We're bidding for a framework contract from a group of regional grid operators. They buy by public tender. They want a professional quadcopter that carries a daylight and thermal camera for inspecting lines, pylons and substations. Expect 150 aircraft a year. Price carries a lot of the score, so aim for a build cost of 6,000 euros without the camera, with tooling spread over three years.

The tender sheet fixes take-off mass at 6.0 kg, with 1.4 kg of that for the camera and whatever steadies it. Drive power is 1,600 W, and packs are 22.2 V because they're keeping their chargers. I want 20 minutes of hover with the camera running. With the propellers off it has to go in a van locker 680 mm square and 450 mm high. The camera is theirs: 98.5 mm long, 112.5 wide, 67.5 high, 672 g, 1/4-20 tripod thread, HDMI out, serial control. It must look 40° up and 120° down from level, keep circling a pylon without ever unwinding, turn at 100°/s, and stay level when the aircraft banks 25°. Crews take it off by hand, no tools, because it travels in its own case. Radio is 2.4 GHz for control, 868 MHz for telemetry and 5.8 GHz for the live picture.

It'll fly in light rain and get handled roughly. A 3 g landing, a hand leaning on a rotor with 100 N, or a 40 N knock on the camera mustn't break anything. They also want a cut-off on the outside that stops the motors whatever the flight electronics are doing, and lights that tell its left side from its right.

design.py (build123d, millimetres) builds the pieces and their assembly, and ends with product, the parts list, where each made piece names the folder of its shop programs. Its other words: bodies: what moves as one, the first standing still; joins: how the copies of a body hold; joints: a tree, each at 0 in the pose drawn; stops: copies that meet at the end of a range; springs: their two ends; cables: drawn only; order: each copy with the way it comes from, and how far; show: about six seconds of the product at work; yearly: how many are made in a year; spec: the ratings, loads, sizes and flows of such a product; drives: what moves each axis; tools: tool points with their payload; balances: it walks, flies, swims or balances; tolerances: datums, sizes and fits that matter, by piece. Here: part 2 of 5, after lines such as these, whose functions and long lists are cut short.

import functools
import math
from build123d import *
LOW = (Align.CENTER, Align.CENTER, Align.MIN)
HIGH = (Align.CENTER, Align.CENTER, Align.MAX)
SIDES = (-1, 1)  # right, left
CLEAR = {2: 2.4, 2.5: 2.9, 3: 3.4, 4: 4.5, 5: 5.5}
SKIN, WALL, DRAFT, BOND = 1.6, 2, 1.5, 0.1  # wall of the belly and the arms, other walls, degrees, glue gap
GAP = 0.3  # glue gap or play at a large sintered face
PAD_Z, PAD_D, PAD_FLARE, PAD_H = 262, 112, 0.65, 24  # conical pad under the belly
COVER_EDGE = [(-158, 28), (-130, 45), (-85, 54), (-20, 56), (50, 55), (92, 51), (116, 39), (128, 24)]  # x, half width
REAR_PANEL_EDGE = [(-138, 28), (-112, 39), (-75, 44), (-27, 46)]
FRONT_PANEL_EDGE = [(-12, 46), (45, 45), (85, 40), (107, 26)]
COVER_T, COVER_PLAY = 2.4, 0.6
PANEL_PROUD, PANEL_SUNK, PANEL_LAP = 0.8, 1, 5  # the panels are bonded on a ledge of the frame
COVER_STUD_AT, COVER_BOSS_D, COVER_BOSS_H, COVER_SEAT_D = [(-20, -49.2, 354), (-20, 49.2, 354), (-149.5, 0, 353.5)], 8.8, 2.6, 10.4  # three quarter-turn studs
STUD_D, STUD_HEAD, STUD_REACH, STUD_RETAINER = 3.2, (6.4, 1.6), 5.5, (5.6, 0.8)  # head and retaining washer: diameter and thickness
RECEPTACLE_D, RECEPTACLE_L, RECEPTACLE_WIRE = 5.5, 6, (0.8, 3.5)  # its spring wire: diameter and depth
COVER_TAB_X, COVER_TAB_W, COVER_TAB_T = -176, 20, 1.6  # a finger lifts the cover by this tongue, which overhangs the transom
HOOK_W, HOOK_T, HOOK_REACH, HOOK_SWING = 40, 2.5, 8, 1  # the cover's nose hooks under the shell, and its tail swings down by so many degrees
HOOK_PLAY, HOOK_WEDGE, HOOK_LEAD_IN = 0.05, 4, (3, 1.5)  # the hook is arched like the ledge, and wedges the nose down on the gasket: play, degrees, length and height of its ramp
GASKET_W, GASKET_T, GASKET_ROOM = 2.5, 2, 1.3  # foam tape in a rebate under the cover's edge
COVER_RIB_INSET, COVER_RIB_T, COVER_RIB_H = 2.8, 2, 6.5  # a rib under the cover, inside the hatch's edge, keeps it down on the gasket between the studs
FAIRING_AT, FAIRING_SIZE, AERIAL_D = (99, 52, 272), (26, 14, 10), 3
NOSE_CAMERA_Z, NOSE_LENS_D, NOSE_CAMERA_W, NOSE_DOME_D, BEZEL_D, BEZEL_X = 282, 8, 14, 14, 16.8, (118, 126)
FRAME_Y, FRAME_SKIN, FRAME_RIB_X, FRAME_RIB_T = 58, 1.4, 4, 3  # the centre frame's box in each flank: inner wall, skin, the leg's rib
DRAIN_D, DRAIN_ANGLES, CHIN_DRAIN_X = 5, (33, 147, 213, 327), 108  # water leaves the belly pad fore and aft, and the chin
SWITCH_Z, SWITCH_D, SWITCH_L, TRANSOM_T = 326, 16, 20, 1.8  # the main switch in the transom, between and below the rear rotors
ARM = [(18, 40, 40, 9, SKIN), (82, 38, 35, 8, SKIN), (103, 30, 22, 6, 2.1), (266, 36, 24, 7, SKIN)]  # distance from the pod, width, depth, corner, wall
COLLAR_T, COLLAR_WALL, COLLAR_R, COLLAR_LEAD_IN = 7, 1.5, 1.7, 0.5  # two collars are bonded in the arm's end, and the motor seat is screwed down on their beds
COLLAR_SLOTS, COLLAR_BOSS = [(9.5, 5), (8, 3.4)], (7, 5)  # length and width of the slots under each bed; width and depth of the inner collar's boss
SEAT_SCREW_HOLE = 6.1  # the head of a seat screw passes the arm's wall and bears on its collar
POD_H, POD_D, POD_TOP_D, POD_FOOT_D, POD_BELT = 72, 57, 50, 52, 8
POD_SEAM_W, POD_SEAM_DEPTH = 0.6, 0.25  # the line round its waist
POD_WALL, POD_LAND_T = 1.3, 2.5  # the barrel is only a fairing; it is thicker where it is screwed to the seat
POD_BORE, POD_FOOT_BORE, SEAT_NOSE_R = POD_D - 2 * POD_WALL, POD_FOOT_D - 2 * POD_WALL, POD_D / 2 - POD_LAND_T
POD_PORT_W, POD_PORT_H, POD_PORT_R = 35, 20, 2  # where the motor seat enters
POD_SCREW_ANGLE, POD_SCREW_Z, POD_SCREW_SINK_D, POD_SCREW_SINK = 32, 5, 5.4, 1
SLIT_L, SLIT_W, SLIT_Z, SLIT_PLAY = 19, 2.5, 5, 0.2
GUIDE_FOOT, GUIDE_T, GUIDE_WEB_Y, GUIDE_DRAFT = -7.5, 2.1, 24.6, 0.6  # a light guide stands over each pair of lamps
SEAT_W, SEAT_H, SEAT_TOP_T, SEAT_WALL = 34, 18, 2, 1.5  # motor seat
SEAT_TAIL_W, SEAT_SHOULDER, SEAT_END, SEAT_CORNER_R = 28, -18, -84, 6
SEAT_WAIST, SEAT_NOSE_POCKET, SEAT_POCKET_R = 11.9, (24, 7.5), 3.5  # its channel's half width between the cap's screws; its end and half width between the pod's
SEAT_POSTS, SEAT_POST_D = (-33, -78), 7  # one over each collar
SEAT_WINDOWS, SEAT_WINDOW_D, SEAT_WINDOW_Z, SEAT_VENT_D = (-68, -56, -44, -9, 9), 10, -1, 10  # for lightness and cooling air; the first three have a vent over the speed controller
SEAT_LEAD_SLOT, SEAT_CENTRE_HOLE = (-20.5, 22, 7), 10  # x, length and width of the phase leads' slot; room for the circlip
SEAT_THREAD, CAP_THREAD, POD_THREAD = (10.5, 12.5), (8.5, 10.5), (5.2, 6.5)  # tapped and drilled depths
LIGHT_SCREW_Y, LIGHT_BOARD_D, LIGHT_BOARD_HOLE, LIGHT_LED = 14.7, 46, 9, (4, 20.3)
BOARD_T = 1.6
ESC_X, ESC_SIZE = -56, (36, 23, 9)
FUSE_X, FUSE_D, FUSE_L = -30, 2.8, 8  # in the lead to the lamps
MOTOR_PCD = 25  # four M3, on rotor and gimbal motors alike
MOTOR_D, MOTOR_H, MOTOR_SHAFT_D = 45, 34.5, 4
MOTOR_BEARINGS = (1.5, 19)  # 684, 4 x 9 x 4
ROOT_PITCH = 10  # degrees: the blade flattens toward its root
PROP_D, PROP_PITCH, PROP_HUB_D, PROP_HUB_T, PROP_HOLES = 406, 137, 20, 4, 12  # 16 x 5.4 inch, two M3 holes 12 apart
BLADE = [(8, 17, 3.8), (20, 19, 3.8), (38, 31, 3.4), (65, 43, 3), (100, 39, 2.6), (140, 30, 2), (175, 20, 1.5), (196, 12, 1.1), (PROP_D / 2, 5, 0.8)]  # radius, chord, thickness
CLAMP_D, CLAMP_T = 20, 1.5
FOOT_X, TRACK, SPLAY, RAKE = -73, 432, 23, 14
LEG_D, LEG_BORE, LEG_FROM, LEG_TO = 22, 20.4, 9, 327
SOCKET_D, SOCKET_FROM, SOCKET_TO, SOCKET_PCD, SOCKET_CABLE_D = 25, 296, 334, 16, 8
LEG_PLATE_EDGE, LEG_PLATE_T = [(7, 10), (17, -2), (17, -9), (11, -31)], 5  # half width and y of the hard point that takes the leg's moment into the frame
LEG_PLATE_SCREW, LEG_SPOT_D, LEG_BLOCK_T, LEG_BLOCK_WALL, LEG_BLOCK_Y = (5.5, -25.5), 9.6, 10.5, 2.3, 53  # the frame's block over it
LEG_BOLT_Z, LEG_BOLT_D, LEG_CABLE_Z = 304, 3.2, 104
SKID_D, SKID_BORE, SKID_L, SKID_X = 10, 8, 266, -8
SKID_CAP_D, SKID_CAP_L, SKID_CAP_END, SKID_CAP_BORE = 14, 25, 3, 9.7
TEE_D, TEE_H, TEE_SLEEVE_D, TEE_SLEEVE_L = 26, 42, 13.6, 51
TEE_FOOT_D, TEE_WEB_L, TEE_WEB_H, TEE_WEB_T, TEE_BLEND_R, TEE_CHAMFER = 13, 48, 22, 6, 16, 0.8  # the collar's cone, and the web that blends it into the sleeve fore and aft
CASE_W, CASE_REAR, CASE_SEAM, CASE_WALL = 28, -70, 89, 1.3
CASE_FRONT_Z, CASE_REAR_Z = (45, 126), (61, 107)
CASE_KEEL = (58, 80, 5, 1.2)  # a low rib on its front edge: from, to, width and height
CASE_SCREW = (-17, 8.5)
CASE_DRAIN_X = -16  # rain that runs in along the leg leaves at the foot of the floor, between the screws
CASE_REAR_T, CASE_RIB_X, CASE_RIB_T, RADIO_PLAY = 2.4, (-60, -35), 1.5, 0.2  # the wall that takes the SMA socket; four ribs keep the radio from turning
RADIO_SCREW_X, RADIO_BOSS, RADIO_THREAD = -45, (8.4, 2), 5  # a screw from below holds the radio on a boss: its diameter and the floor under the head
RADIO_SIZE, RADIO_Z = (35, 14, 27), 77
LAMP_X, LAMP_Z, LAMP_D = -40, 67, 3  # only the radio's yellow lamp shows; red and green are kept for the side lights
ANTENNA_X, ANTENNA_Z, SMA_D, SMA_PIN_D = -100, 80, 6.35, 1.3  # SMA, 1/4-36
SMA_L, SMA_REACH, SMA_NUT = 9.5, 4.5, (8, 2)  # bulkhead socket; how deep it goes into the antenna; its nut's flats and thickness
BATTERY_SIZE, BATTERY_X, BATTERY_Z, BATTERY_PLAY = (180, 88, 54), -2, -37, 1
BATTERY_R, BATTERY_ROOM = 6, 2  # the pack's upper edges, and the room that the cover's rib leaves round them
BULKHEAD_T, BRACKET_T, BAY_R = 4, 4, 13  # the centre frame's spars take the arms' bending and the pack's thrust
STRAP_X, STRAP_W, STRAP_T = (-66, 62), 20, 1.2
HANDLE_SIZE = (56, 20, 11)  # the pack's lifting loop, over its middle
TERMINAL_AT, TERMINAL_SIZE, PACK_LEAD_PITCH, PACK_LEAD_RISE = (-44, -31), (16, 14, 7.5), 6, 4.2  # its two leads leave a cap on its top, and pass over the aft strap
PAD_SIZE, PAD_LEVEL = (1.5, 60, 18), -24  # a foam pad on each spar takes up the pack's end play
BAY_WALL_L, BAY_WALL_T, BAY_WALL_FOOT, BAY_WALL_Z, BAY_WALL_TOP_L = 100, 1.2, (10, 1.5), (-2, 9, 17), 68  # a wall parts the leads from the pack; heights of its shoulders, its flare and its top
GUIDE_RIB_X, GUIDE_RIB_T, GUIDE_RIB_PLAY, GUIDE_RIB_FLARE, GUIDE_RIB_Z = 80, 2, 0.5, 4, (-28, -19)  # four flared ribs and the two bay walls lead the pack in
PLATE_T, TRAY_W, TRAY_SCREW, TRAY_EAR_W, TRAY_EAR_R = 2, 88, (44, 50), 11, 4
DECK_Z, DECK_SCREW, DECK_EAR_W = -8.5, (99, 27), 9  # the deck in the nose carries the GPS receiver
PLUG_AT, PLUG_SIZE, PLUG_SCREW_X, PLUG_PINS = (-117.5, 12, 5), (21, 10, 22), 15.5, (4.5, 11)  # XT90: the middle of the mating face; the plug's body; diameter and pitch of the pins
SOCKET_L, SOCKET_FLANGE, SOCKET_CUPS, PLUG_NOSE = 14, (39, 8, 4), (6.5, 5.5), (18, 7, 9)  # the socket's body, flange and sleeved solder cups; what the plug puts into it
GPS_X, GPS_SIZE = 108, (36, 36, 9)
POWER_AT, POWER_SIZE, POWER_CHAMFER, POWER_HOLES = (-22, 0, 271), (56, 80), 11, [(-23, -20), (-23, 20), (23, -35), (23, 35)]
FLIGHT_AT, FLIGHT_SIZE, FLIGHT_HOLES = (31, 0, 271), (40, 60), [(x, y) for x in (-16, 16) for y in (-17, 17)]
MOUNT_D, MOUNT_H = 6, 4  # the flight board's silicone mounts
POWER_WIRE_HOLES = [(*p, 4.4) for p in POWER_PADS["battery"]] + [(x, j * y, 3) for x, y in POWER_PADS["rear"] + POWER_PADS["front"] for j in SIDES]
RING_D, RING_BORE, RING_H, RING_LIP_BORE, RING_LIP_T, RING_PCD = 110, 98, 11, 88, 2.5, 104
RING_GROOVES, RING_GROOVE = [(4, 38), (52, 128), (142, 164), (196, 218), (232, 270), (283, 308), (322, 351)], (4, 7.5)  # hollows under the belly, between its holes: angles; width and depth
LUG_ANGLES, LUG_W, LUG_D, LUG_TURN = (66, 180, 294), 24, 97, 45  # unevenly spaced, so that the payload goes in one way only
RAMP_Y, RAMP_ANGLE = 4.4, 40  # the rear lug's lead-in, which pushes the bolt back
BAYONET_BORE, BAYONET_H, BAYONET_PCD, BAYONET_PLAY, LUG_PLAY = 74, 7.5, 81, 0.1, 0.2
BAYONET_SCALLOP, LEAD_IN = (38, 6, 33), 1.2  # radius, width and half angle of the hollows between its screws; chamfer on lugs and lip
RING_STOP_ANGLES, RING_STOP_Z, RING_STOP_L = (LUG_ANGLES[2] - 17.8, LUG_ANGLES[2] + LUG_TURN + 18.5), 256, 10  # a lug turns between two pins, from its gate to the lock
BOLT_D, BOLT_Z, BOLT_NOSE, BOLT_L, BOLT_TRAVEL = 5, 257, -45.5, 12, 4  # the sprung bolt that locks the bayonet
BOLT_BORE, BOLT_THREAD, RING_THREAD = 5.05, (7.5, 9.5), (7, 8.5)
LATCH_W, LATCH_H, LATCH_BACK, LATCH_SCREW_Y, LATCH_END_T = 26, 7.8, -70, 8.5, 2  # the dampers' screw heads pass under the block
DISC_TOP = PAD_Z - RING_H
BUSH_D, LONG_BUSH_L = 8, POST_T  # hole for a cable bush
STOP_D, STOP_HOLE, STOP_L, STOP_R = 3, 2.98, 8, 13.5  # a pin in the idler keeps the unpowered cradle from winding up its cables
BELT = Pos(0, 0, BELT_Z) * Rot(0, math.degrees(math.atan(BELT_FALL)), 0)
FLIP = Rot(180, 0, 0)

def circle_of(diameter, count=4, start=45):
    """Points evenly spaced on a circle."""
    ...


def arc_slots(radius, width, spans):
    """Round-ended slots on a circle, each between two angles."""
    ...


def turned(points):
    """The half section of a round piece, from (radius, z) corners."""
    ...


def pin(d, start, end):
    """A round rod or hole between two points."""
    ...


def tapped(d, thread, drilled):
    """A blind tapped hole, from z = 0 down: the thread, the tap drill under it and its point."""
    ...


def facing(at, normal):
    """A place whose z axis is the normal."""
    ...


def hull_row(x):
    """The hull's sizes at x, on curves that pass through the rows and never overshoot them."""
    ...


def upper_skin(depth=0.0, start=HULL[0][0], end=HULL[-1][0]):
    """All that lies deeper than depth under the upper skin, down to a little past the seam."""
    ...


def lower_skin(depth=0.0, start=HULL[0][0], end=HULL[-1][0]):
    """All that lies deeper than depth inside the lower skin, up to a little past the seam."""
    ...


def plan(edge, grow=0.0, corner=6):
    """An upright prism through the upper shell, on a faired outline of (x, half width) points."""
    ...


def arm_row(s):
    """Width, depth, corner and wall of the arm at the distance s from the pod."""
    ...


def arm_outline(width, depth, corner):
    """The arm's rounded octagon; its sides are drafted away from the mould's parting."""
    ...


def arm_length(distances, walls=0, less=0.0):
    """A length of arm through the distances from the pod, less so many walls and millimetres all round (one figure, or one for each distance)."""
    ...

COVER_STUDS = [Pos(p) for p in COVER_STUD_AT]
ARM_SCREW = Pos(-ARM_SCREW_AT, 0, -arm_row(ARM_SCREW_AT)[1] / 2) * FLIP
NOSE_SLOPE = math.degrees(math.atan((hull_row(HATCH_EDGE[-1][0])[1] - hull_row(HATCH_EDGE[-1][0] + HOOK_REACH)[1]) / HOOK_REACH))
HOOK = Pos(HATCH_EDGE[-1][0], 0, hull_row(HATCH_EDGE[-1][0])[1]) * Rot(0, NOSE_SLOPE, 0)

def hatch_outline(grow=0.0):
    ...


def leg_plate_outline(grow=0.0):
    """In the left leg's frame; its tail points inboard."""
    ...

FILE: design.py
def make_cover_frame():
    under, root, (ramp, drop) = COVER_T + BOND + WALL + HOOK_PLAY, COVER_EDGE[0][0], HOOK_LEAD_IN
    with BuildPart() as rebate:
        add(upper_skin(COVER_T + BOND - GASKET_ROOM, -168, 136))
        add(plan(COVER_EDGE, -GASKET_W - 0.1), mode=Mode.SUBTRACT)
    with BuildPart() as rib:
        with BuildSketch(Plane.XY.offset(PAD_Z + PAD_H)):
            add(hatch_outline(-COVER_RIB_INSET))
            add(hatch_outline(-COVER_RIB_INSET - COVER_RIB_T), mode=Mode.SUBTRACT)
        extrude(amount=100)
        add(upper_skin(COVER_T - 0.5, -160, 130), mode=Mode.INTERSECT)
        add(upper_skin(COVER_T + COVER_RIB_H, -160, 130), mode=Mode.SUBTRACT)
        length, width, height = (size + 2 * BATTERY_ROOM for size in BATTERY_SIZE)
        with BuildSketch(Plane(BELT * Pos(BATTERY_X, 0, BATTERY_Z + BATTERY_SIZE[2] / 2) * Plane.YZ.location)):
            RectangleRounded(width, height, BATTERY_R + BATTERY_ROOM)
        extrude(amount=length / 2, both=True, mode=Mode.SUBTRACT)
    ledge_edge = Axis(HOOK.position - (0, 0, under / math.cos(math.radians(NOSE_SLOPE))), (0, 1, 0))
    with BuildPart() as hook:
        with BuildSketch(Plane(HOOK * Plane.XZ.location)):
            Polygon((-1, 0.5 - under), (HOOK_REACH - ramp, 0.5 - under), (HOOK_REACH, -under - drop), (HOOK_REACH, -under - HOOK_T), (-1, -under - HOOK_T), align=None)
        extrude(amount=HOOK_W / 2, both=True)
        add(upper_skin(under, -170, 138).rotate(ledge_edge, HOOK_WEDGE), mode=Mode.INTERSECT)
    with BuildPart() as cover:
        add(upper_skin())
        add(upper_skin(COVER_T, -170, 138) - [place * pin(COVER_BOSS_D, (0, 0, 0), (0, 0, 12)) for place in COVER_STUDS], mode=Mode.SUBTRACT)
        add(plan(COVER_EDGE), mode=Mode.INTERSECT)
        add(rebate.part, mode=Mode.SUBTRACT)
        for edge in (REAR_PANEL_EDGE, FRONT_PANEL_EDGE):
            add(plan(edge, GAP) - upper_skin(PANEL_SUNK, -150, 120), mode=Mode.SUBTRACT)
            add(plan(edge, -PANEL_LAP), mode=Mode.SUBTRACT)
        for place in COVER_STUDS:
            add(place * pin(STUD_HEAD[0] + 2 * GAP, (0, 0, COVER_BOSS_H), (0, 0, 12)), mode=Mode.SUBTRACT)
            add(place * pin(STUD_D + 2 * GAP, (0, 0, -1), (0, 0, 12)), mode=Mode.SUBTRACT)
            add(place * pin(STUD_RETAINER[0] + 2 * BOND, (0, 0, -1), (0, 0, STUD_RETAINER[1] + 2 * BOND)), mode=Mode.SUBTRACT)
        with BuildSketch(Plane(HOOK * Plane.XZ.location)):
            Polygon((-4, -2), (0, -2), (0, -under - HOOK_T), (-4, -under - HOOK_T), align=None)
        extrude(amount=HOOK_W / 2, both=True)
        add([hook.part, rib.part])
        over, top = 2 * BOND, 2 * BOND + COVER_TAB_T
        with BuildSketch(Plane.XZ):
            edge = [(COVER_TAB_X, top), (COVER_TAB_X, over), (root + 0.2, over), (root + 0.2, -1), (root + 4.5, -1), (root + 4.5, over), (root + 2, top)]
            Polygon(*((x, hull_row(x)[1] + height) for x, height in edge), align=None)
        extrude(amount=COVER_TAB_W / 2, both=True)
    return cover.part


def make_cover_stud():
    """Drawn locked; the shell's seat is z = 0. A coin turns it, and its two cams draw the receptacle's wire up."""
    r, (head, height), (wire, depth) = STUD_D / 2, STUD_HEAD, RECEPTACLE_WIRE
    top = COVER_BOSS_H + height
    with BuildPart() as stud:
        revolve(turned([(0, -STUD_REACH), (r - 0.3, -STUD_REACH), (r, 0.3 - STUD_REACH), (r, COVER_BOSS_H), (head / 2, COVER_BOSS_H), (head / 2, top - 0.8), (head / 2 - 1, top), (0, top)]), Axis.Z)
        with Locations((0, 0, top)):
            Box(head, 1.2, 0.9, align=HIGH, mode=Mode.SUBTRACT)
        with BuildSketch(Plane.XY.offset(-depth - wire / 2)):
            Rectangle(head, wire + 0.2)
            with PolarLocations(0, 2):
                Rectangle(head, head, align=Align.MIN)
        extrude(amount=wire + 0.2, mode=Mode.SUBTRACT)
        with Locations((0, 0, -STUD_REACH)):
            Box(wire + 0.2, head, STUD_REACH - depth + wire / 2 + 0.2, align=LOW, mode=Mode.SUBTRACT)
    return stud.part


def make_cover_receptacle():
    wire, depth = RECEPTACLE_WIRE
    with BuildPart() as receptacle:
        Cylinder(RECEPTACLE_D / 2, RECEPTACLE_L, align=HIGH)
        CounterSinkHole(STUD_D / 2 + 0.1, STUD_D / 2 + 0.6, counter_sink_angle=90)
        add(pin(wire, (-STUD_D / 2 - 0.5, 0, -depth), (STUD_D / 2 + 0.5, 0, -depth)))
    return receptacle.part


def make_cover_gasket():
    """Foam tape under the cover's edge, drawn as thick as it is free."""
    top = COVER_T + BOND - GASKET_ROOM
    with BuildPart() as gasket:
        add(upper_skin(top, -168, 136))
        add(upper_skin(top + GASKET_T, -170, 138), mode=Mode.SUBTRACT)
        add(plan(COVER_EDGE, -0.1), mode=Mode.INTERSECT)
        add(plan(COVER_EDGE, -GASKET_W), mode=Mode.SUBTRACT)
    return gasket.part


def make_main_switch():
    """A latching push button for a 16 mm hole; the panel's face is z = 0."""
    r = SWITCH_D / 2
    with BuildPart() as switch:
        revolve(turned([(0, -SWITCH_L), (r - 1.5, -SWITCH_L), (r - 1.5, 6 - SWITCH_L), (r, 6 - SWITCH_L), (r, 0), (r + 1, 0), (r + 1, 0.8), (r, 1.6), (r - 1.5, 1.6), (r - 1.5, 1), (r - 2, 1), (r - 2, 2), (0, 2.2)]), Axis.Z)
    return switch.part


def make_switch_nut():
    with BuildPart() as nut:
        with BuildSketch():
            RegularPolygon(9.5, 6, major_radius=False)
        extrude(amount=-3)
        Hole(SWITCH_D / 2)
    return nut.part


def panel(edge):
    with BuildPart() as skin:
        add(upper_skin(-PANEL_PROUD, -152, 122))
        add(plan(edge), mode=Mode.INTERSECT)
        add(upper_skin(PANEL_SUNK - BOND, -150, 120), mode=Mode.SUBTRACT)
    return skin.part


def make_rear_panel():
    return panel(REAR_PANEL_EDGE)


def make_front_panel():
    return panel(FRONT_PANEL_EDGE)


@functools.cache
def make_left_aerial_fairing():
    x, y, z = FAIRING_AT
    with BuildPart() as fairing:
        with Locations(FAIRING_AT):
            Box(*FAIRING_SIZE)
        fillet(fairing.edges(), 4)
        add(lower_skin(-BOND, 70, 125), mode=Mode.SUBTRACT)
        add(pin(AERIAL_D, (x, y - 6, z + 2), (x, y + 5.5, z + 2)), mode=Mode.SUBTRACT)  # way of the receiver's aerial
    return fairing.part


def make_right_aerial_fairing():
    return mirror(make_left_aerial_fairing(), Plane.XZ)

# ---------------------------------------------------------------- arms, pods and rotors


def pod_outside(grow=0.0):
    """The half section of the pod's barrel."""
    r, top, foot, z = POD_D / 2 + grow, POD_TOP_D / 2 + grow, POD_FOOT_D / 2 + grow, POD_H / 2
    with BuildSketch(Plane.XZ) as section:
        with BuildLine():
            Polyline((foot, -z), (0, -z), (0, z), (top, z))
            Line((r, -POD_BELT), (r, POD_BELT))
            TangentArc((r, POD_BELT), (top, z), tangent=(0, 1))
            TangentArc((r, -POD_BELT), (foot, -z), tangent=(0, -1))
        make_face()
    return section.sketch.face()


def collar_size(k):
    """Width, depth and corner of the front (0) or the inner (1) collar: the arm's inside at the collar's inner face, less the glue gap."""
    width, depth, corner, wall = arm_row(COLLAR_T / 2 - SEAT_POSTS[k])
    off = wall + BOND
    return round(width - 2 * off, 1), round(depth - 2 * off, 1), round(corner - 0.6 * off, 1)


POD_SCREWS = [Pos(0, 0, k * POD_SCREW_Z) * Rot(0, 0, j * POD_SCREW_ANGLE) * Pos(POD_D / 2 - POD_SCREW_SINK, 0, 0) * Rot(0, 90, 0) for j in SIDES for k in SIDES]
SEAT_CEILING = SEAT_H / 2 - SEAT_TOP_T
COLLARS = [Plane.YZ.offset(x - COLLAR_T / 2).location for x in SEAT_POSTS]
SEAT_SCREWS = [Pos(x, 0, -collar_size(k)[1] / 2) * FLIP for k, x in enumerate(SEAT_POSTS)]
COLLAR_SCREW = Pos(SEAT_POSTS[1], 0, arm_row(-SEAT_POSTS[1] - 3)[1] / 2)  # on the arm's knee; it locks the bonded inner collar


@functools.cache
def arm_moulding():
    distances = [row[0] for row in ARM]
    with BuildPart() as arm:
        add(arm_length(distances))
        add(arm_length(distances, 1), mode=Mode.SUBTRACT)
        revolve(pod_outside(2 * BOND), Axis.Z, mode=Mode.SUBTRACT)
    return arm.part


def make_arm():
    with BuildPart() as arm:
        add(arm_moulding())
        add([place * pin(SEAT_SCREW_HOLE, (0, 0, -1), (0, 0, 4)) for place in SEAT_SCREWS], mode=Mode.SUBTRACT)
        add([place * pin(CLEAR[3], (0, 0, 1), (0, 0, -4)) for place in (ARM_SCREW, COLLAR_SCREW)], mode=Mode.SUBTRACT)
    return arm.part


def collar_window(k):
    """The way of the seat's tail and of the cooling air; its lower edge is the bed."""
    width, depth, corner = collar_size(k)
    x, y, cut = SEAT_TAIL_W / 2 + COLLAR_R, depth / 2 - COLLAR_WALL, corner - 1
    half = [(x, -SEAT_H / 2), (x, y - cut), (x - cut, y)]
    if k:
        half += [(COLLAR_BOSS[0] / 2 + 1, y), (COLLAR_BOSS[0] / 2, depth / 2 - COLLAR_BOSS[1])]
    with BuildSketch() as window:
        Polygon(*half, *((-a, b) for a, b in reversed(half)), align=None)
        fillet(window.vertices(), COLLAR_R)
    return window.sketch


def collar_slots(k):
    length, width = COLLAR_SLOTS[k]
    with BuildSketch() as slots:
        with Locations([(i * (SEAT_POST_D + length) / 2, -(SEAT_H + collar_size(k)[1]) / 4) for i in SIDES]):
            SlotOverall(length, width)
    return slots.sketch


def collar(k):
    """Bonded to all four walls of the arm. A screw from below clamps the seat's post and side walls on its bed, metal on metal."""
    depth = collar_size(k)[1]
    with BuildPart() as ring:
        extrude(arm_outline(*collar_size(k)), COLLAR_T)
        extrude(collar_window(k), COLLAR_T, mode=Mode.SUBTRACT)
        chamfer(ring.faces().sort_by(Axis.Z)[-1].inner_wires()[0].edges(), COLLAR_LEAD_IN)
        extrude(collar_slots(k), COLLAR_T, mode=Mode.SUBTRACT)
        add(pin(CLEAR[3], (0, -depth, COLLAR_T / 2), (0, 0, COLLAR_T / 2)), mode=Mode.SUBTRACT)
        if k:
            add(pin(3, (0, depth, COLLAR_T / 2), (0, 0, COLLAR_T / 2)), mode=Mode.SUBTRACT)
    return ring.part


def make_arm_collar():
    return collar(0)


def make_inner_collar():
    return collar(1)


def make_pod():
    with BuildPart() as room:
        revolve(pod_outside(-POD_WALL), Axis.Z)
        with BuildSketch():
            Rectangle(POD_D, SEAT_W, align=(Align.MIN, Align.CENTER))
            Circle(SEAT_NOSE_R, mode=Mode.SUBTRACT)
        extrude(amount=SEAT_H / 2, both=True, mode=Mode.SUBTRACT)
    with BuildPart() as pod:
        revolve(pod_outside(), Axis.Z)
        add(room.part, mode=Mode.SUBTRACT)
        with Locations((0, 0, -POD_SEAM_W / 2)):
            add(ring_of(POD_D - 2 * POD_SEAM_DEPTH, POD_D + 2, POD_SEAM_W), mode=Mode.SUBTRACT)
        with BuildSketch(Plane.YZ):
            RectangleRounded(POD_PORT_W, POD_PORT_H, POD_PORT_R)
        extrude(amount=-POD_D, mode=Mode.SUBTRACT)
        with BuildSketch(Plane.XZ):
            with GridLocations(1, 2 * SLIT_Z, 1, 2):
                SlotOverall(SLIT_L, SLIT_W)
        extrude(amount=POD_D, both=True, mode=Mode.SUBTRACT)
        for place in POD_SCREWS:
            add([place * pin(CLEAR[2.5], (0, 0, 0), (0, 0, -4)), place * pin(POD_SCREW_SINK_D, (0, 0, 0), (0, 0, 2))], mode=Mode.SUBTRACT)
    return pod.part


def seat_outline():
    with BuildSketch() as outline:
        Circle(SEAT_NOSE_R)
        Rectangle(POD_D, SEAT_W, align=(Align.MIN, Align.CENTER), mode=Mode.INTERSECT)
        edge = [(0, SEAT_W / 2), (SEAT_SHOULDER, SEAT_W / 2), (SEAT_SHOULDER - 5, SEAT_TAIL_W / 2), (SEAT_END, SEAT_TAIL_W / 2)]
        Polygon(*edge, *((x, -y) for x, y in reversed(edge)), align=None)
        fillet([v for v in outline.vertices() if SEAT_END + 1 < v.X < -1], SEAT_CORNER_R)
    return outline.sketch


def seat_pocket():
    """The channel in the seat's underside, open at its tail. It leaves bosses for the screws of cap and pod, and the two posts."""
    tail, head, (end, nose) = SEAT_TAIL_W / 2 - SEAT_WALL, SEAT_W / 2 - SEAT_WALL, SEAT_NOSE_POCKET
    half = [(SEAT_END - 16, tail), (SEAT_SHOULDER - 3, tail), (SEAT_SHOULDER + 2, head), (-7, head), (-3, SEAT_WAIST), (3, SEAT_WAIST), (7, head), (12, head), (15.5, nose), (end, nose)]
    with BuildSketch() as pocket:
        Polygon(*((x, -y) for x, y in half), *reversed(half), align=None)
        fillet(pocket.vertices(), SEAT_POCKET_R)
        with Locations([(x, 0) for x in SEAT_POSTS]):
            Circle(SEAT_POST_D / 2, mode=Mode.SUBTRACT)
    return pocket.sketch


def make_motor_seat():
    with BuildPart() as seat:
        extrude(seat_outline(), SEAT_H / 2, both=True)
        extrude(Pos(0, 0, SEAT_CEILING) * seat_pocket(), -SEAT_H, mode=Mode.SUBTRACT)
        with BuildSketch():
            Circle(SEAT_CENTRE_HOLE / 2)
            with Locations(circle_of(MOTOR_PCD)):
                Circle(CLEAR[3] / 2)
            with Locations((SEAT_LEAD_SLOT[0], 0)):
                SlotOverall(*SEAT_LEAD_SLOT[1:], rotation=90)
            with Locations([(x, 0) for x in SEAT_WINDOWS[:3]]):
                Circle(SEAT_VENT_D / 2)
        extrude(amount=SEAT_H, mode=Mode.SUBTRACT)
        add([pin(SEAT_WINDOW_D, (x, -SEAT_W, SEAT_WINDOW_Z), (x, SEAT_W, SEAT_WINDOW_Z)) for x in SEAT_WINDOWS], mode=Mode.SUBTRACT)
        add([Pos(x, 0, -SEAT_H / 2) * FLIP * tapped(3, *SEAT_THREAD) for x in SEAT_POSTS], mode=Mode.SUBTRACT)
        add([Pos(0, j * LIGHT_SCREW_Y, -SEAT_H / 2) * FLIP * tapped(2.5, *CAP_THREAD) for j in SIDES], mode=Mode.SUBTRACT)
        add([place * Pos(0, 0, POD_SCREW_SINK - POD_LAND_T) * tapped(2.5, *POD_THREAD) for place in POD_SCREWS], mode=Mode.SUBTRACT)
    return seat.part


def make_light_window():
    """A light guide whose foot looks down on two lamps. Two facets at 45 degrees each take half of the beam and turn it out through a slit. The mould parts across its middle."""
    middle, half = LIGHT_LED[1], SLIT_W / 2 - SLIT_PLAY
    inner, outer, rim, reach = middle - GUIDE_T, middle + GUIDE_T, POD_D / 2, (SLIT_L - SLIT_W) / 2
    with BuildPart() as window:
        with BuildSketch(Plane.YZ):
            Polygon((inner, GUIDE_FOOT), (outer, GUIDE_FOOT), (outer, -SLIT_Z - half), (rim, -SLIT_Z - half), (rim, SLIT_Z + half), (inner + 2 * half, SLIT_Z + half), (inner, SLIT_Z - half), align=None)
            Polygon((middle, -SLIT_Z - half), (middle + 2 * half, half - SLIT_Z), (GUIDE_WEB_Y, half - SLIT_Z), (GUIDE_WEB_Y, SLIT_Z - half), (middle, SLIT_Z - half), align=None, mode=Mode.SUBTRACT)
        extrude(amount=reach, both=True, taper=GUIDE_DRAFT)
        with BuildSketch():  # between the two tongues, a web is bonded to the pod
            Circle(rim + 1)
            Circle(POD_BORE / 2 - BOND, mode=Mode.SUBTRACT)
        extrude(amount=SLIT_Z - half, both=True, mode=Mode.SUBTRACT)
        with BuildSketch(Plane.XZ.offset(-outer)):  # the tongues' round ends fill those of the slits
            with GridLocations(2 * reach, 2 * SLIT_Z, 2, 2):
                Circle(half - 0.1)
        extrude(amount=outer - rim)
        Cylinder(rim - BOND, POD_H, mode=Mode.INTERSECT)
    return window.part


def make_pod_cap():
    top = -SEAT_H / 2 - BOARD_T
    with BuildPart() as cap:
        r, z = POD_FOOT_BORE / 2 - 0.2, -POD_H / 2
        revolve(turned([(0, z), (r, z), (r, z + 3), (r - 0.5, z + 3.5), (r - 1.5, z + 3.5), (r - 1.5, z + 1.5), (0, z + 1.5)]), Axis.Z)
        for j in SIDES:
            add(pin(8.4, (0, j * LIGHT_SCREW_Y, z), (0, j * LIGHT_SCREW_Y, top)))
            add(pin(5.6, (0, j * LIGHT_SCREW_Y, z), (0, j * LIGHT_SCREW_Y, top - WALL)), mode=Mode.SUBTRACT)
            add(pin(CLEAR[2.5], (0, j * LIGHT_SCREW_Y, z), (0, j * LIGHT_SCREW_Y, top)), mode=Mode.SUBTRACT)
        with BuildSketch(Plane.XY.offset(z)):  # cooling air and rain leave here
            for x, length in ((7.5, 34), (12.5, 30), (17.5, 20)):
                with Locations((x, 0), (-x, 0)):
                    SlotOverall(length, 2.5, rotation=90)
        extrude(amount=1.5, mode=Mode.SUBTRACT)
    return cap.part


def make_light_board():
    with BuildPart() as board:
        with BuildSketch():
            Circle(LIGHT_BOARD_D / 2)
            Circle(LIGHT_BOARD_HOLE / 2, mode=Mode.SUBTRACT)
            with GridLocations(1, 2 * LIGHT_SCREW_Y, 1, 2):
                Circle(1.35, mode=Mode.SUBTRACT)
        extrude(amount=BOARD_T)
    return board.part


def make_green_light_board():
    return make_light_board()


def make_speed_controller():
    with BuildPart() as controller:
        Box(*ESC_SIZE, align=HIGH)
        fillet(controller.edges().filter_by(Axis.X), 2)
    return controller.part


def make_lamp_fuse():
    with BuildPart() as fuse:
        Cylinder(FUSE_D / 2, FUSE_L, rotation=(0, 90, 0))
    return fuse.part


def wound_stator(bore, outside, z0, z1, teeth):
    """A laminated star with a coil on each tooth."""
    root, pitch = bore / 2 + 0.16 * (outside - bore), math.pi * outside / teeth
    with BuildPart() as stator:
        with BuildSketch(Plane.XY.offset(z0)):
            Circle(outside / 2)
            with PolarLocations(outside / 2, teeth, start_angle=180 / teeth):
                Rectangle(outside - 2 * root, 0.2 * pitch, mode=Mode.SUBTRACT)
            Circle(bore / 2, mode=Mode.SUBTRACT)
        extrude(amount=z1 - z0)
        with BuildSketch(Plane.XY.offset(z0 - 1.5)):
            with PolarLocations(root + 1, teeth):
                Rectangle(outside / 2 - root - 2, 0.4 * pitch, align=(Align.MIN, Align.CENTER))
        extrude(amount=z1 - z0 + 3)
    return stator.part


def magnet_ring(bore, outside, z0, z1, poles):
    """A steel can lined with magnets."""
    with BuildPart() as ring:
        with BuildSketch(Plane.XY.offset(z0)):
            Circle(outside / 2)
            Circle(bore / 2, mode=Mode.SUBTRACT)
            with PolarLocations(bore / 2, poles):
                Rectangle(2.4, 1.2, mode=Mode.SUBTRACT)
        extrude(amount=z1 - z0)
    return ring.part


def ring_of(bore, outside, height):
    with BuildPart() as ring:
        Cylinder(outside / 2, height, align=LOW)
        Cylinder(bore / 2, height, align=LOW, mode=Mode.SUBTRACT)
    return ring.part


def make_motor_base():
    with BuildPart() as base:
        a, b = MOTOR_BEARINGS
        revolve(turned([(4.5, 0), (16, 0), (16, 4), (6, 4), (6, b + 4), (4.5, b + 4), (4.5, b), (3.7, b), (3.7, a + 4), (4.5, a + 4)]), Axis.Z)
        with Locations(circle_of(MOTOR_PCD)):
            Cylinder(1.5, 4, align=LOW, mode=Mode.SUBTRACT)
    return base.part


def make_motor_stator():
    return wound_stator(12, 40, 7.5, 21.5, 18)


def make_motor_magnets():
    return magnet_ring(40.6, MOTOR_D, 7, 23, 24)


def make_motor_bell():
    r, shaft, clip = MOTOR_D / 2, MOTOR_SHAFT_D / 2, MOTOR_BEARINGS[0]
    with BuildPart() as bell:
        outside = [(r, 23), (r, 24.5), (18, 29), (PROP_HUB_D / 2, MOTOR_H - 0.8), (PROP_HUB_D / 2, MOTOR_H), (shaft, MOTOR_H), (shaft, MOTOR_H + 5.5), (0, MOTOR_H + 5.5)]
        inside = [(0, 0.2), (shaft, 0.2), (shaft, clip - 0.65), (1.6, clip - 0.65), (1.6, clip), (shaft, clip), (shaft, 23), (2.8, 23), (2.8, 25), (9, 27), (11, 30), (16.5, 27), (20.5, 23)]
        revolve(turned(outside + inside), Axis.Z)
        with BuildSketch(Plane.XY.offset(23.5)):
            with PolarLocations(15.8, 6, start_angle=30):
                SlotOverall(10, 7, rotation=90)
        extrude(amount=12, mode=Mode.SUBTRACT)
        with Locations([(0, j * PROP_HOLES / 2, MOTOR_H) for j in SIDES]):
            Cylinder(1.5, 6, align=HIGH, mode=Mode.SUBTRACT)
    return bell.part


def make_circlip(groove, outside, thickness):
    with BuildPart() as clip:
        with BuildSketch():
            Circle(outside / 2)
            Circle(groove / 2, mode=Mode.SUBTRACT)
            Rectangle(outside, 0.8 * groove, align=(Align.MIN, Align.CENTER), mode=Mode.SUBTRACT)
        extrude(amount=thickness)
    return clip.part


def blade_section(radius, chord, thickness):
    """A cambered aerofoil at its helix angle; the leading edge, toward +x, stays level with the hub."""
    angle = min(math.atan(PROP_PITCH / (2 * math.pi * radius)), math.radians(ROOT_PITCH) * min(1, (radius - BLADE[0][0]) / 50))
    lead, camber = 0.3 * chord + 3 * (radius < 30), 0.04 * chord * (radius > 30)
    level = PROP_HUB_T / 2 + 1.5 * (radius > 30)

    def point(t, side):
        h = 4 * camber * t * (1 - t) + side * (0.15 + (thickness - 0.3) * 1.3 * math.sqrt(t) * (1 - t))
        return Vector(lead - t * chord * math.cos(angle) - h * math.sin(angle), radius, level - t * chord * math.sin(angle) + h * math.cos(angle))

    top, bottom = ([point(t, side) for t in (0, 0.06, 0.2, 0.45, 0.75, 1)] for side in (1, -1))
    skins = [Edge.make_spline(side, parameters=[0, 0.1, 0.24, 0.47, 0.76, 1]) for side in (top, bottom)]
    return Wire([skins[0], Edge.make_line(top[-1], bottom[-1]), skins[1], Edge.make_line(bottom[0], top[0])])


@functools.cache
def make_clockwise_propeller():
    with BuildPart() as propeller:
        blade = Solid.make_loft([blade_section(*row) for row in BLADE])
        Cylinder(PROP_HUB_D / 2, PROP_HUB_T, align=LOW)
        add([blade, blade.rotate(Axis.Z, 180)])
        for z, align in ((0, HIGH), (PROP_HUB_T, LOW)):
            with Locations((0, 0, z)):
                Cylinder(PROP_HUB_D / 2 + 0.5, 3, align=align, mode=Mode.SUBTRACT)
        Hole(MOTOR_SHAFT_D / 2 + 0.02)
        with GridLocations(1, PROP_HOLES, 1, 2):
            Hole(1.6)
    return propeller.part


def make_anticlockwise_propeller():
    return mirror(make_clockwise_propeller(), Plane.YZ)


def make_propeller_clamp():
    with BuildPart() as clamp:
        Cylinder(CLAMP_D / 2, CLAMP_T, align=LOW)
        Hole(MOTOR_SHAFT_D / 2 + 0.15)
        with GridLocations(1, PROP_HOLES, 1, 2):
            Hole(CLEAR[3] / 2)
    return clamp.part


# ---------------------------------------------------------------- landing gear and radio cases


def across_leg(d, z):
    return pin(d, (-SOCKET_D, 0, z), (SOCKET_D, 0, z))

def make_leg_socket():
    r, bore, hole = SOCKET_D / 2, LEG_D / 2 + BOND, SOCKET_CABLE_D / 2
    with BuildPart() as socket:
        revolve(turned([(bore + 0.4, SOCKET_FROM), (r - 0.3, SOCKET_FROM), (r, SOCKET_FROM + 0.3), (r, SOCKET_TO - 0.5), (r - 0.5, SOCKET_TO), (hole, SOCKET_TO), (hole, LEG_TO), (bore, LEG_TO), (bore, SOCKET_FROM + 0.4)]), Axis.Z)
        add(across_leg(LEG_BOLT_D, LEG_BOLT_Z), mode=Mode.SUBTRACT)
        add([pin(3, (x, y, LEG_TO), (x, y, SOCKET_TO)) for x, y in circle_of(SOCKET_PCD)], mode=Mode.SUBTRACT)
    return socket.part


def leg_plate_blank():
    with BuildSketch() as blank:
        add(leg_plate_outline())
        Circle(SOCKET_CABLE_D / 2, mode=Mode.SUBTRACT)
    return blank.sketch


def make_leg_plate():
    """Screwed on top of the socket, metal on metal. Its shoulders press up into the frame's block, and two screws hold its tail."""
    with BuildPart() as plate:
        extrude(leg_plate_blank(), LEG_PLATE_T)
        with Locations(circle_of(SOCKET_PCD)):
            Hole(CLEAR[3] / 2)
        with Locations([(i * LEG_PLATE_SCREW[0], LEG_PLATE_SCREW[1]) for i in SIDES]):
            Hole(2)
    return plate.part


def make_leg():
    with BuildPart() as leg:
        with BuildSketch(Plane.XY.offset(LEG_FROM)):
            Circle(LEG_D / 2)
            Circle(LEG_BORE / 2, mode=Mode.SUBTRACT)
        extrude(amount=LEG_TO - LEG_FROM)
        add(across_leg(LEG_BOLT_D, LEG_BOLT_Z), mode=Mode.SUBTRACT)
        add(pin(BUSH_D, (0, 0, LEG_CABLE_Z), (-LEG_D, 0, LEG_CABLE_Z)), mode=Mode.SUBTRACT)
    return leg.part


def make_tee():
    """Built about the skid, with its collar raked and tapering into the sleeve."""
    rake = Rot(0, RAKE, 0)
    bore = LEG_D / 2 + BOND
    with BuildPart() as tee:
        with BuildSketch(Plane.XZ):
            Polygon((0, 0), (TEE_FOOT_D / 2, 0), (TEE_D / 2, LEG_FROM + 1), (TEE_D / 2, TEE_H - TEE_CHAMFER), (TEE_D / 2 - TEE_CHAMFER, TEE_H), (0, TEE_H), align=None)
        collar = revolve(axis=Axis.Z, mode=Mode.PRIVATE)
        add(rake * collar)
        Cylinder(TEE_SLEEVE_D / 2, TEE_SLEEVE_L, rotation=(0, 90, 0))
        with BuildSketch(Plane.XZ):
            lean = TEE_WEB_H * math.tan(math.radians(RAKE))
            toes, heads = [(i * TEE_WEB_L / 2, TEE_SLEEVE_D / 2 - 0.3) for i in SIDES], [(lean + i * LEG_D / 2, TEE_WEB_H) for i in SIDES]
            with BuildLine():
                Polyline(toes[0], (-TEE_WEB_L / 2, 0), (TEE_WEB_L / 2, 0), toes[1])
                for i, toe, head in zip(SIDES, toes, heads):
                    RadiusArc(toe, head, i * TEE_BLEND_R)
                Line(*heads)
            make_face()
        extrude(amount=TEE_WEB_T / 2, both=True)
        add(rake * Solid.revolve(turned([(0, LEG_FROM), (bore, LEG_FROM), (bore, TEE_H - 0.5), (bore + 0.5, TEE_H), (0, TEE_H)]), 360, Axis.Z), mode=Mode.SUBTRACT)
        Cylinder(SKID_D / 2 + BOND, TEE_SLEEVE_L, rotation=(0, 90, 0), mode=Mode.SUBTRACT)
    return tee.part


def make_skid():
    return ring_of(SKID_BORE, SKID_D, SKID_L)


def make_skid_cap():
    with BuildPart() as cap:
        with Locations((0, 0, -SKID_CAP_END)):
            Cylinder(SKID_CAP_D / 2, SKID_CAP_L, align=LOW)
        fillet(cap.edges().filter_by(GeomType.CIRCLE), 1)
        Cylinder(SKID_CAP_BORE / 2, SKID_CAP_L, align=LOW, mode=Mode.SUBTRACT)
    return cap.part


def case_body(wall=0.0):
    """The radio case's wedge, round about the leg, less wall all round."""
    r = CASE_W / 2
    with BuildPart() as body:
        with BuildSketch(Plane.XY.offset(CASE_FRONT_Z[0] - 5)) as outline:
            Circle(r - wall)
            Rectangle(-CASE_REAR - wall, CASE_W - 2 * wall, align=(Align.MAX, Align.CENTER))
            fillet(outline.vertices().group_by(Axis.X)[0], 3 - wall)
        extrude(amount=100)
        with BuildSketch(Plane.XZ):
            Polygon((CASE_REAR, CASE_REAR_Z[0] + wall), (r, CASE_FRONT_Z[0] + wall), (r, CASE_FRONT_Z[1] - wall), (CASE_REAR, CASE_REAR_Z[1] - wall), align=None)
        extrude(amount=CASE_W, both=True, mode=Mode.INTERSECT)
    return body.part


RADIO_REAR, RADIO_FOOT = CASE_REAR + CASE_REAR_T, RADIO_Z - RADIO_SIZE[2] / 2
SMA_FACE = RADIO_REAR - SMA_L
RADIO_SCREW = Pos(RADIO_SCREW_X, 0, RADIO_FOOT - RADIO_BOSS[1]) * FLIP
CASE_SCREWS = [Pos(CASE_SCREW[0], j * CASE_SCREW[1], CASE_SEAM - 3) * FLIP for j in SIDES]


@functools.cache
def whole_case():
    with BuildPart() as room:
        add(case_body(CASE_WALL))
        Cylinder(LEG_D / 2 + BOND + CASE_WALL, 150, align=LOW, mode=Mode.SUBTRACT)
        Box(CASE_W, CASE_W, 300, align=(Align.MIN, Align.CENTER, Align.CENTER), mode=Mode.SUBTRACT)
        add([place * pin(9.4, (0, 0, -12), (0, 0, 45)) for place in CASE_SCREWS], mode=Mode.SUBTRACT)
        split(bisect_by=Plane.YZ.offset(RADIO_REAR), keep=Keep.TOP)
        y, r = RADIO_SIZE[1] / 2 + RADIO_PLAY, CASE_W / 2
        with BuildSketch(*(Plane.YZ.offset(x) for x in CASE_RIB_X)):
            Polygon((r, RADIO_FOOT + 1), (r, CASE_SEAM - 1), (y + 2, CASE_SEAM - 1), (y, CASE_SEAM - 4), (y, RADIO_FOOT + 5), align=None)
            mirror(about=Plane.YZ)
        extrude(amount=CASE_RIB_T / 2, both=True, mode=Mode.SUBTRACT)
        add(RADIO_SCREW * pin(RADIO_BOSS[0], (0, 0, -RADIO_BOSS[1]), (0, 0, 20)), mode=Mode.SUBTRACT)
    with BuildPart() as case:
        add(case_body())
        add(room.part, mode=Mode.SUBTRACT)
        Cylinder(LEG_D / 2 + BOND, 150, align=LOW, mode=Mode.SUBTRACT)
        for place in CASE_SCREWS:
            add([place * pin(5, (0, 0, 0), (0, 0, 50)), place * pin(2.6, (0, 0, 0), (0, 0, -3)), place * pin(1.8, (0, 0, 0), (0, 0, -11))], mode=Mode.SUBTRACT)
    return case.part


def make_radio_case_top():
    with BuildPart() as top:
        add(whole_case())
        split(bisect_by=Plane.XY.offset(CASE_SEAM), keep=Keep.TOP)
        add(pin(BUSH_D + 3, (0, 0, LEG_CABLE_Z), (-LEG_D / 2 - 3, 0, LEG_CABLE_Z)), mode=Mode.SUBTRACT)
        with Locations((0, 0, LEG_CABLE_Z)):  # open downward, so that the top slides down the leg over the cable and its grommet
            Box(LEG_D / 2 + 3, BUSH_D + 2.6, LEG_CABLE_Z - CASE_SEAM, align=(Align.MAX, Align.CENTER, Align.MAX), mode=Mode.SUBTRACT)
    return top.part


@functools.cache
def make_left_radio_case():
    with BuildPart() as case:
        add(whole_case())
        split(bisect_by=Plane.XY.offset(CASE_SEAM), keep=Keep.BOTTOM)
        add(pin(SMA_D + 0.35, (CASE_REAR - 1, 0, ANTENNA_Z), (CASE_REAR + 3, 0, ANTENNA_Z)), mode=Mode.SUBTRACT)
        foot, head, width, height = CASE_KEEL
        with BuildSketch(Plane.YZ.offset(CASE_W / 2 - 1)), Locations((0, (foot + head) / 2)):
            SlotOverall(head - foot, width, rotation=90)
        extrude(amount=height + 1)
        add([RADIO_SCREW * pin(5.2, (0, 0, 0), (0, 0, 20)), RADIO_SCREW * pin(CLEAR[2.5], (0, 0, 0), (0, 0, -RADIO_BOSS[1]))], mode=Mode.SUBTRACT)
        add(pin(LAMP_D + BOND, (LAMP_X, 0, LAMP_Z), (LAMP_X, CASE_W, LAMP_Z)), mode=Mode.SUBTRACT)
        add(pin(DRAIN_D, (CASE_DRAIN_X, 0, CASE_FRONT_Z[0]), (CASE_DRAIN_X, 0, CASE_REAR_Z[0])), mode=Mode.SUBTRACT)
    return case.part


def make_right_radio_case():
    return mirror(make_left_radio_case(), Plane.XZ)


def make_radio():
    with BuildPart() as radio:
        with Locations((RADIO_REAR, 0, RADIO_Z)):
            Box(*RADIO_SIZE, align=(Align.MIN, Align.CENTER, Align.CENTER))
        fillet(radio.edges().filter_by(Axis.X), 1.5)
        add(pin(SMA_D, (RADIO_REAR, 0, ANTENNA_Z), (SMA_FACE, 0, ANTENNA_Z)))
        add(pin(SMA_PIN_D, (RADIO_REAR, 0, ANTENNA_Z), (SMA_FACE, 0, ANTENNA_Z)), mode=Mode.SUBTRACT)
        add(pin(2.5, (RADIO_SCREW_X, 0, RADIO_FOOT), (RADIO_SCREW_X, 0, RADIO_FOOT + RADIO_THREAD)), mode=Mode.SUBTRACT)
    return radio.part


def make_radio_nut():
    with BuildPart() as nut:
        with BuildSketch():
            RegularPolygon(SMA_NUT[0] / 2, 6, major_radius=False)
        extrude(amount=SMA_NUT[1])
        Hole(SMA_D / 2)
    return nut.part


def make_light_pipe():
    with BuildPart() as pipe:
        revolve(turned([(0, 0.8), (1, 0.7), (1.9, 0.3), (1.9, 0), (LAMP_D / 2, 0), (LAMP_D / 2, (RADIO_SIZE[1] - CASE_W) / 2 + 0.5), (0, (RADIO_SIZE[1] - CASE_W) / 2 + 0.5)]), Axis.Z)
    return pipe.part


def make_antenna(tip, d, stub_d):
    """It tightens on the face of the SMA socket, and stays clear of the socket's nut."""
    foot, r, mouth = ANTENNA_Z - 6, d / 2, SMA_FACE + SMA_REACH
    step = (foot + tip) / 2 + 8
    with BuildPart() as antenna:
        with Locations((ANTENNA_X, 0, 0)):
            add(Solid.revolve(turned([(0, foot), (r, foot), (r, foot + 14), (r - 1, step), (r - 1.5, step + 3), (3.3, tip - 2), (2.2, tip), (0, tip)]), 360, Axis.Z))
        add(pin(stub_d - 2, (ANTENNA_X, 0, ANTENNA_Z), (mouth, 0, ANTENNA_Z)))
        add(pin(stub_d, (ANTENNA_X + 8, 0, ANTENNA_Z), (mouth, 0, ANTENNA_Z)))
        add(pin(4, (ANTENNA_X, -r - 0.3, ANTENNA_Z), (ANTENNA_X, r + 0.3, ANTENNA_Z)))  # the elbow's rivet
        add(pin(SMA_D, (SMA_FACE, 0, ANTENNA_Z), (mouth, 0, ANTENNA_Z)), mode=Mode.SUBTRACT)
    return antenna.part


# ---------------------------------------------------------------- inside the hull


def tray_outline():
    length = BATTERY_SIZE[0] - 2
    with BuildSketch() as outline:
        with Locations((BATTERY_X, 0)):
            RectangleRounded(length, TRAY_W, 8)
        with GridLocations(2 * TRAY_SCREW[0], 1, 2, 1):
            SlotOverall(2 * TRAY_SCREW[1] + TRAY_EAR_W, TRAY_EAR_W, rotation=90)
        fillet([v for v in outline.vertices() if abs(abs(v.Y) - TRAY_W / 2) < 0.01 and abs(v.X) < TRAY_SCREW[0] + TRAY_EAR_W], TRAY_EAR_R)
        with GridLocations(2 * TRAY_SCREW[0], 2 * TRAY_SCREW[1], 2, 2):
            Circle(CLEAR[3] / 2, mode=Mode.SUBTRACT)
        with GridLocations(40, 38, 2, 2):
            RectangleRounded(32, 28, 6, mode=Mode.SUBTRACT)
        with Locations([(x, y) for x in STRAP_X for y in (-19, 19)]):
            RectangleRounded(24, 28, 6, mode=Mode.SUBTRACT)
    return outline.sketch


def make_battery_tray():
    with BuildPart() as tray:
        extrude(tray_outline(), PLATE_T)
    return tray.part


def make_bay_wall():
    """The left one, from the tray's top; it stands under two of the tray's screws. The leads rise behind it, out of the pack's way."""
    y, (shoulder, flare, top), (foot_w, foot_t) = BATTERY_SIZE[1] / 2 + GUIDE_RIB_PLAY, BAY_WALL_Z, BAY_WALL_FOOT
    with BuildPart() as wall:
        with BuildSketch(Plane.YZ):
            face = [(y, BATTERY_Z), (y, flare), (y + GUIDE_RIB_FLARE, top)]
            Polygon(*((a + BAY_WALL_T, b) for a, b in face), *reversed(face), align=None)
        extrude(amount=BAY_WALL_L / 2, both=True)
        with BuildSketch(Plane.XZ):
            half = [(BAY_WALL_L / 2, BATTERY_Z), (BAY_WALL_L / 2, shoulder), (BAY_WALL_TOP_L / 2, top)]
            Polygon(*half, *((-x, z) for x, z in reversed(half)), align=None)
        extrude(amount=-FRAME_Y, mode=Mode.INTERSECT)
        for i in SIDES:
            with BuildSketch(Plane.XY.offset(BATTERY_Z)):
                with Locations((i * (BAY_WALL_L - foot_w - BAY_WALL_T) / 2, y)):
                    Rectangle(foot_w + BAY_WALL_T, foot_w, align=(Align.CENTER, Align.MIN))
                with Locations((i * TRAY_SCREW[0], TRAY_SCREW[1])):
                    Circle(CLEAR[3] / 2, mode=Mode.SUBTRACT)
            extrude(amount=foot_t)
            with BuildSketch(Plane.YZ.offset(i * BAY_WALL_L / 2)):  # a gusset at each end
                Polygon((y, BATTERY_Z), (y + foot_w, BATTERY_Z), (y + foot_w, BATTERY_Z + foot_t), (y + BAY_WALL_T, shoulder), (y, shoulder), align=None)
            extrude(amount=-i * BAY_WALL_T)
    return wall.part


def deck_outline():
    with BuildSketch() as outline:
        with Locations((GPS_X, 0)):
            RectangleRounded(*GPS_SIZE[:2], 3)
        with Locations((DECK_SCREW[0], 0)):
            SlotOverall(2 * DECK_SCREW[1] + DECK_EAR_W, DECK_EAR_W, rotation=90)
            with GridLocations(1, 2 * DECK_SCREW[1], 1, 2):
                Circle(CLEAR[3] / 2, mode=Mode.SUBTRACT)
    return outline.sketch


def make_equipment_deck():
    with BuildPart() as deck:
        extrude(deck_outline(), PLATE_T)
    return deck.part


def make_battery_socket():
    """Its mouth is at z = 0; its flange lies behind the frame's fin."""
    (length, width, thickness), (d, pitch) = SOCKET_FLANGE, PLUG_PINS
    with BuildPart() as socket:
        Box(*PLUG_SIZE[:2], SOCKET_L, align=HIGH)
        fillet(socket.edges().filter_by(Axis.Z), 1)
        with BuildSketch(Plane.XY.offset(-BRACKET_T)):
            SlotOverall(length, width)
            with GridLocations(2 * PLUG_SCREW_X, 1, 2, 1):
                Circle(1.5, mode=Mode.SUBTRACT)
        extrude(amount=-thickness)
        Box(PLUG_NOSE[0] + 0.2, PLUG_NOSE[1] + 0.2, PLUG_NOSE[2] + 0.5, align=HIGH, mode=Mode.SUBTRACT)
        with Locations([(i * pitch / 2, 0, -SOCKET_L) for i in SIDES]):
            Cylinder(d / 2, SOCKET_L - 1, align=LOW)
            Cylinder(SOCKET_CUPS[0] / 2, SOCKET_CUPS[1], align=HIGH)
    return socket.part


def make_battery_plug():
    d, pitch = PLUG_PINS
    with BuildPart() as plug:
        Box(*PLUG_SIZE, align=LOW)
        fillet(plug.edges().filter_by(Axis.Z), 1)
        with Locations([(i * PLUG_SIZE[0] / 2, 0, z) for i in SIDES for z in (5, 8, 11)]):  # grip
            Box(1, PLUG_SIZE[1], 1.5, mode=Mode.SUBTRACT)
        Box(*PLUG_NOSE, align=HIGH)
        with GridLocations(pitch, 1, 2, 1):
            Cylinder(d / 2, PLUG_NOSE[2], align=HIGH, mode=Mode.SUBTRACT)
    return plug.part


BATTERY_TOP = BATTERY_Z + BATTERY_SIZE[2]


def make_battery():
    with BuildPart() as battery:
        with Locations((BATTERY_X, 0, BATTERY_Z)):
            Box(*BATTERY_SIZE, align=LOW)
        fillet(battery.edges().filter_by(Axis.Y).group_by(Axis.Z)[0], 3)
        fillet(battery.edges().filter_by(Axis.X).group_by(Axis.Z)[-1], BATTERY_R)
        with Locations((*TERMINAL_AT, BATTERY_TOP)):
            Box(*TERMINAL_SIZE, align=LOW)
        with BuildSketch(Plane.XZ), Locations((BATTERY_X, BATTERY_TOP)):
            for wall, mode in ((0, Mode.ADD), (STRAP_T, Mode.SUBTRACT)):
                Trapezoid(HANDLE_SIZE[0] - 4 * wall, HANDLE_SIZE[2] - wall, 45, align=(Align.CENTER, Align.MIN), mode=mode)
        extrude(amount=HANDLE_SIZE[1] / 2, both=True)
    return battery.part


def make_battery_pad():
    """Drawn as thick as it is free; the pack squeezes it by a third."""
    with BuildPart() as pad:
        Box(*PAD_SIZE, align=(Align.MAX, Align.CENTER, Align.CENTER))
    return pad.part


def make_battery_strap():
    with BuildPart() as strap:
        with BuildSketch(Plane.YZ) as inside:
            with Locations((0, BATTERY_Z - PLATE_T)):
                Rectangle(BATTERY_SIZE[1], BATTERY_SIZE[2] + PLATE_T, align=(Align.CENTER, Align.MIN))
            fillet(inside.vertices().group_by(Axis.Y)[-1], BATTERY_R)
            bare = inside.sketch_local
            offset(amount=STRAP_T)
            add(bare, mode=Mode.SUBTRACT)
        extrude(amount=STRAP_W / 2, both=True)
    return strap.part


def make_module(size):
    """A bought electronic unit in its case."""
    with BuildPart() as module:
        Box(*size)
        fillet(module.edges().filter_by(Axis.Z), min(2, min(size) / 4))
    return module.part


def make_nose_camera():
    with BuildPart() as camera:
        Box(NOSE_CAMERA_W, NOSE_CAMERA_W - 2, 7, align=HIGH)
        Cylinder(NOSE_LENS_D / 2, 7, align=LOW)
    return camera.part


def make_nose_dome():
    with BuildPart() as dome:
        Sphere(NOSE_DOME_D / 2, arc_size1=0, align=LOW)
        Sphere(NOSE_DOME_D / 2 - 1, arc_size1=0, align=LOW, mode=Mode.SUBTRACT)
    return dome.part


def bare_board(size, holes, hole_d, corner=3, cut=0, middle=0):
    with BuildPart() as board:
        with BuildSketch() as outline:
            Rectangle(*size)
            if cut:
                chamfer(outline.vertices().group_by(Axis.X)[0], cut)
            else:
                fillet(outline.vertices(), corner)
            with Locations(holes):
                Circle(hole_d / 2, mode=Mode.SUBTRACT)
            if middle:
                Circle(middle / 2, mode=Mode.SUBTRACT)
        extrude(amount=BOARD_T)
    return board.part


def make_power_board():
    with BuildPart() as board:
        add(bare_board(POWER_SIZE, POWER_HOLES, 3.2, cut=POWER_CHAMFER))
        add([pin(d, (x, y, 0), (x, y, BOARD_T)) for x, y, d in POWER_WIRE_HOLES], mode=Mode.SUBTRACT)
    return board.part


def make_flight_board():
    return bare_board(FLIGHT_SIZE, FLIGHT_HOLES, 2.7)


def make_board_mount():
    with BuildPart() as mount:
        Cylinder(MOUNT_D / 2, MOUNT_H, align=LOW)
        Cylinder(1.25, 3, align=HIGH)
        with Locations((0, 0, MOUNT_H)):
            Cylinder(1.25, 3, align=HIGH, mode=Mode.SUBTRACT)
    return mount.part


# ---------------------------------------------------------------- payload coupling

LUG_Z = DISC_TOP + RING_LIP_T + LUG_PLAY
LATCH_SCREWS = [facing((-RING_D / 2 - 5, j * LATCH_SCREW_Y, BOLT_Z), (-1, 0, 0)) for j in SIDES]
RING_STOPS = [Rot(0, 0, a) * facing((RING_D / 2, 0, RING_STOP_Z), (-1, 0, 0)) for a in RING_STOP_ANGLES]


def lug_places(radius, turn=0):
    return [Rot(0, 0, angle + turn) * Pos(radius, 0) for angle in LUG_ANGLES]


def lip_opening():
    """The bore of the ring's lip, with a gate for each lug."""
    with BuildSketch() as opening:
        Circle(RING_LIP_BORE / 2)
        with Locations(lug_places(RING_BORE / 2 - 5, LUG_TURN)):
            Rectangle(14, LUG_W + 3)
        Circle(RING_BORE / 2, mode=Mode.INTERSECT)
        fillet([v for v in opening.vertices() if math.hypot(v.X, v.Y) > RING_BORE / 2 - 0.1], 2.5)
    return opening.sketch


def make_coupling_ring():
    r, bore, lip = RING_D / 2, RING_BORE / 2, RING_LIP_BORE / 2
    with BuildPart() as ring:
        revolve(turned([(lip, DISC_TOP + LEAD_IN), (lip + LEAD_IN, DISC_TOP), (r - 0.5, DISC_TOP), (r, DISC_TOP + 0.5), (r, PAD_Z), (bore, PAD_Z), (bore, DISC_TOP + RING_LIP_T), (lip, DISC_TOP + RING_LIP_T)]), Axis.Z)
        extrude(Pos(0, 0, DISC_TOP) * lip_opening(), RING_LIP_T, mode=Mode.SUBTRACT)
        extrude(Pos(0, 0, PAD_Z) * arc_slots(RING_PCD / 2, RING_GROOVE[0], RING_GROOVES), RING_GROOVE[1], dir=(0, 0, -1), mode=Mode.SUBTRACT)
        add([Pos(x, y, PAD_Z) * tapped(3, *RING_THREAD) for x, y in circle_of(RING_PCD)], mode=Mode.SUBTRACT)
        add(pin(BOLT_BORE, (-r - 1, 0, BOLT_Z), (-lip, 0, BOLT_Z)), mode=Mode.SUBTRACT)
        add([place * pin(2.5, (0, 0, 0), (0, 0, -14)) for place in LATCH_SCREWS], mode=Mode.SUBTRACT)
        add([place * pin(STOP_HOLE, (0, 0, -1), (0, 0, RING_STOP_L)) for place in RING_STOPS], mode=Mode.SUBTRACT)
    return ring.part


def lug_outline():
    """The bayonet's three lugs; the rear one has the bolt's ramp and notch."""
    with BuildSketch() as outline:
        with Locations(lug_places(LUG_D / 2 - 5)):
            Rectangle(14, LUG_W)
        with Locations((-LUG_D / 2, RAMP_Y)):
            Rectangle(LUG_W, LUG_W, rotation=-RAMP_ANGLE, align=(Align.MAX, Align.MIN), mode=Mode.SUBTRACT)
        Circle(LUG_D / 2, mode=Mode.INTERSECT)
        Circle(RING_LIP_BORE / 2 - BAYONET_PLAY)
        fillet([v for v in outline.vertices() if math.hypot(v.X, v.Y) < RING_LIP_BORE / 2], 2.5)
        with Locations((BOLT_NOSE + 1.5 - 6, 0)):
            RectangleRounded(12, BOLT_D + 0.2, 1.6, mode=Mode.SUBTRACT)
    return outline.sketch


def make_bayonet():
    with BuildPart() as bayonet:
        with Locations((0, 0, DISC_TOP)):
            Cylinder(RING_LIP_BORE / 2 - BAYONET_PLAY, LUG_Z - DISC_TOP, align=LOW)
        extrude(Pos(0, 0, LUG_Z) * lug_outline(), DISC_TOP + BAYONET_H - LUG_Z)
        chamfer(bayonet.faces().sort_by(Axis.Z)[-1].edges(), LEAD_IN)
        with BuildSketch(Plane.XY.offset(DISC_TOP)):
            Circle(BAYONET_BORE / 2)
            radius, width, half = BAYONET_SCALLOP
            with PolarLocations(0, 4):
                SlotArc(Edge.make_circle(radius, start_angle=-half, end_angle=half), width)
            with Locations(circle_of(BAYONET_PCD)):
                Circle(1.5)
        extrude(amount=BAYONET_H, mode=Mode.SUBTRACT)
    return bayonet.part
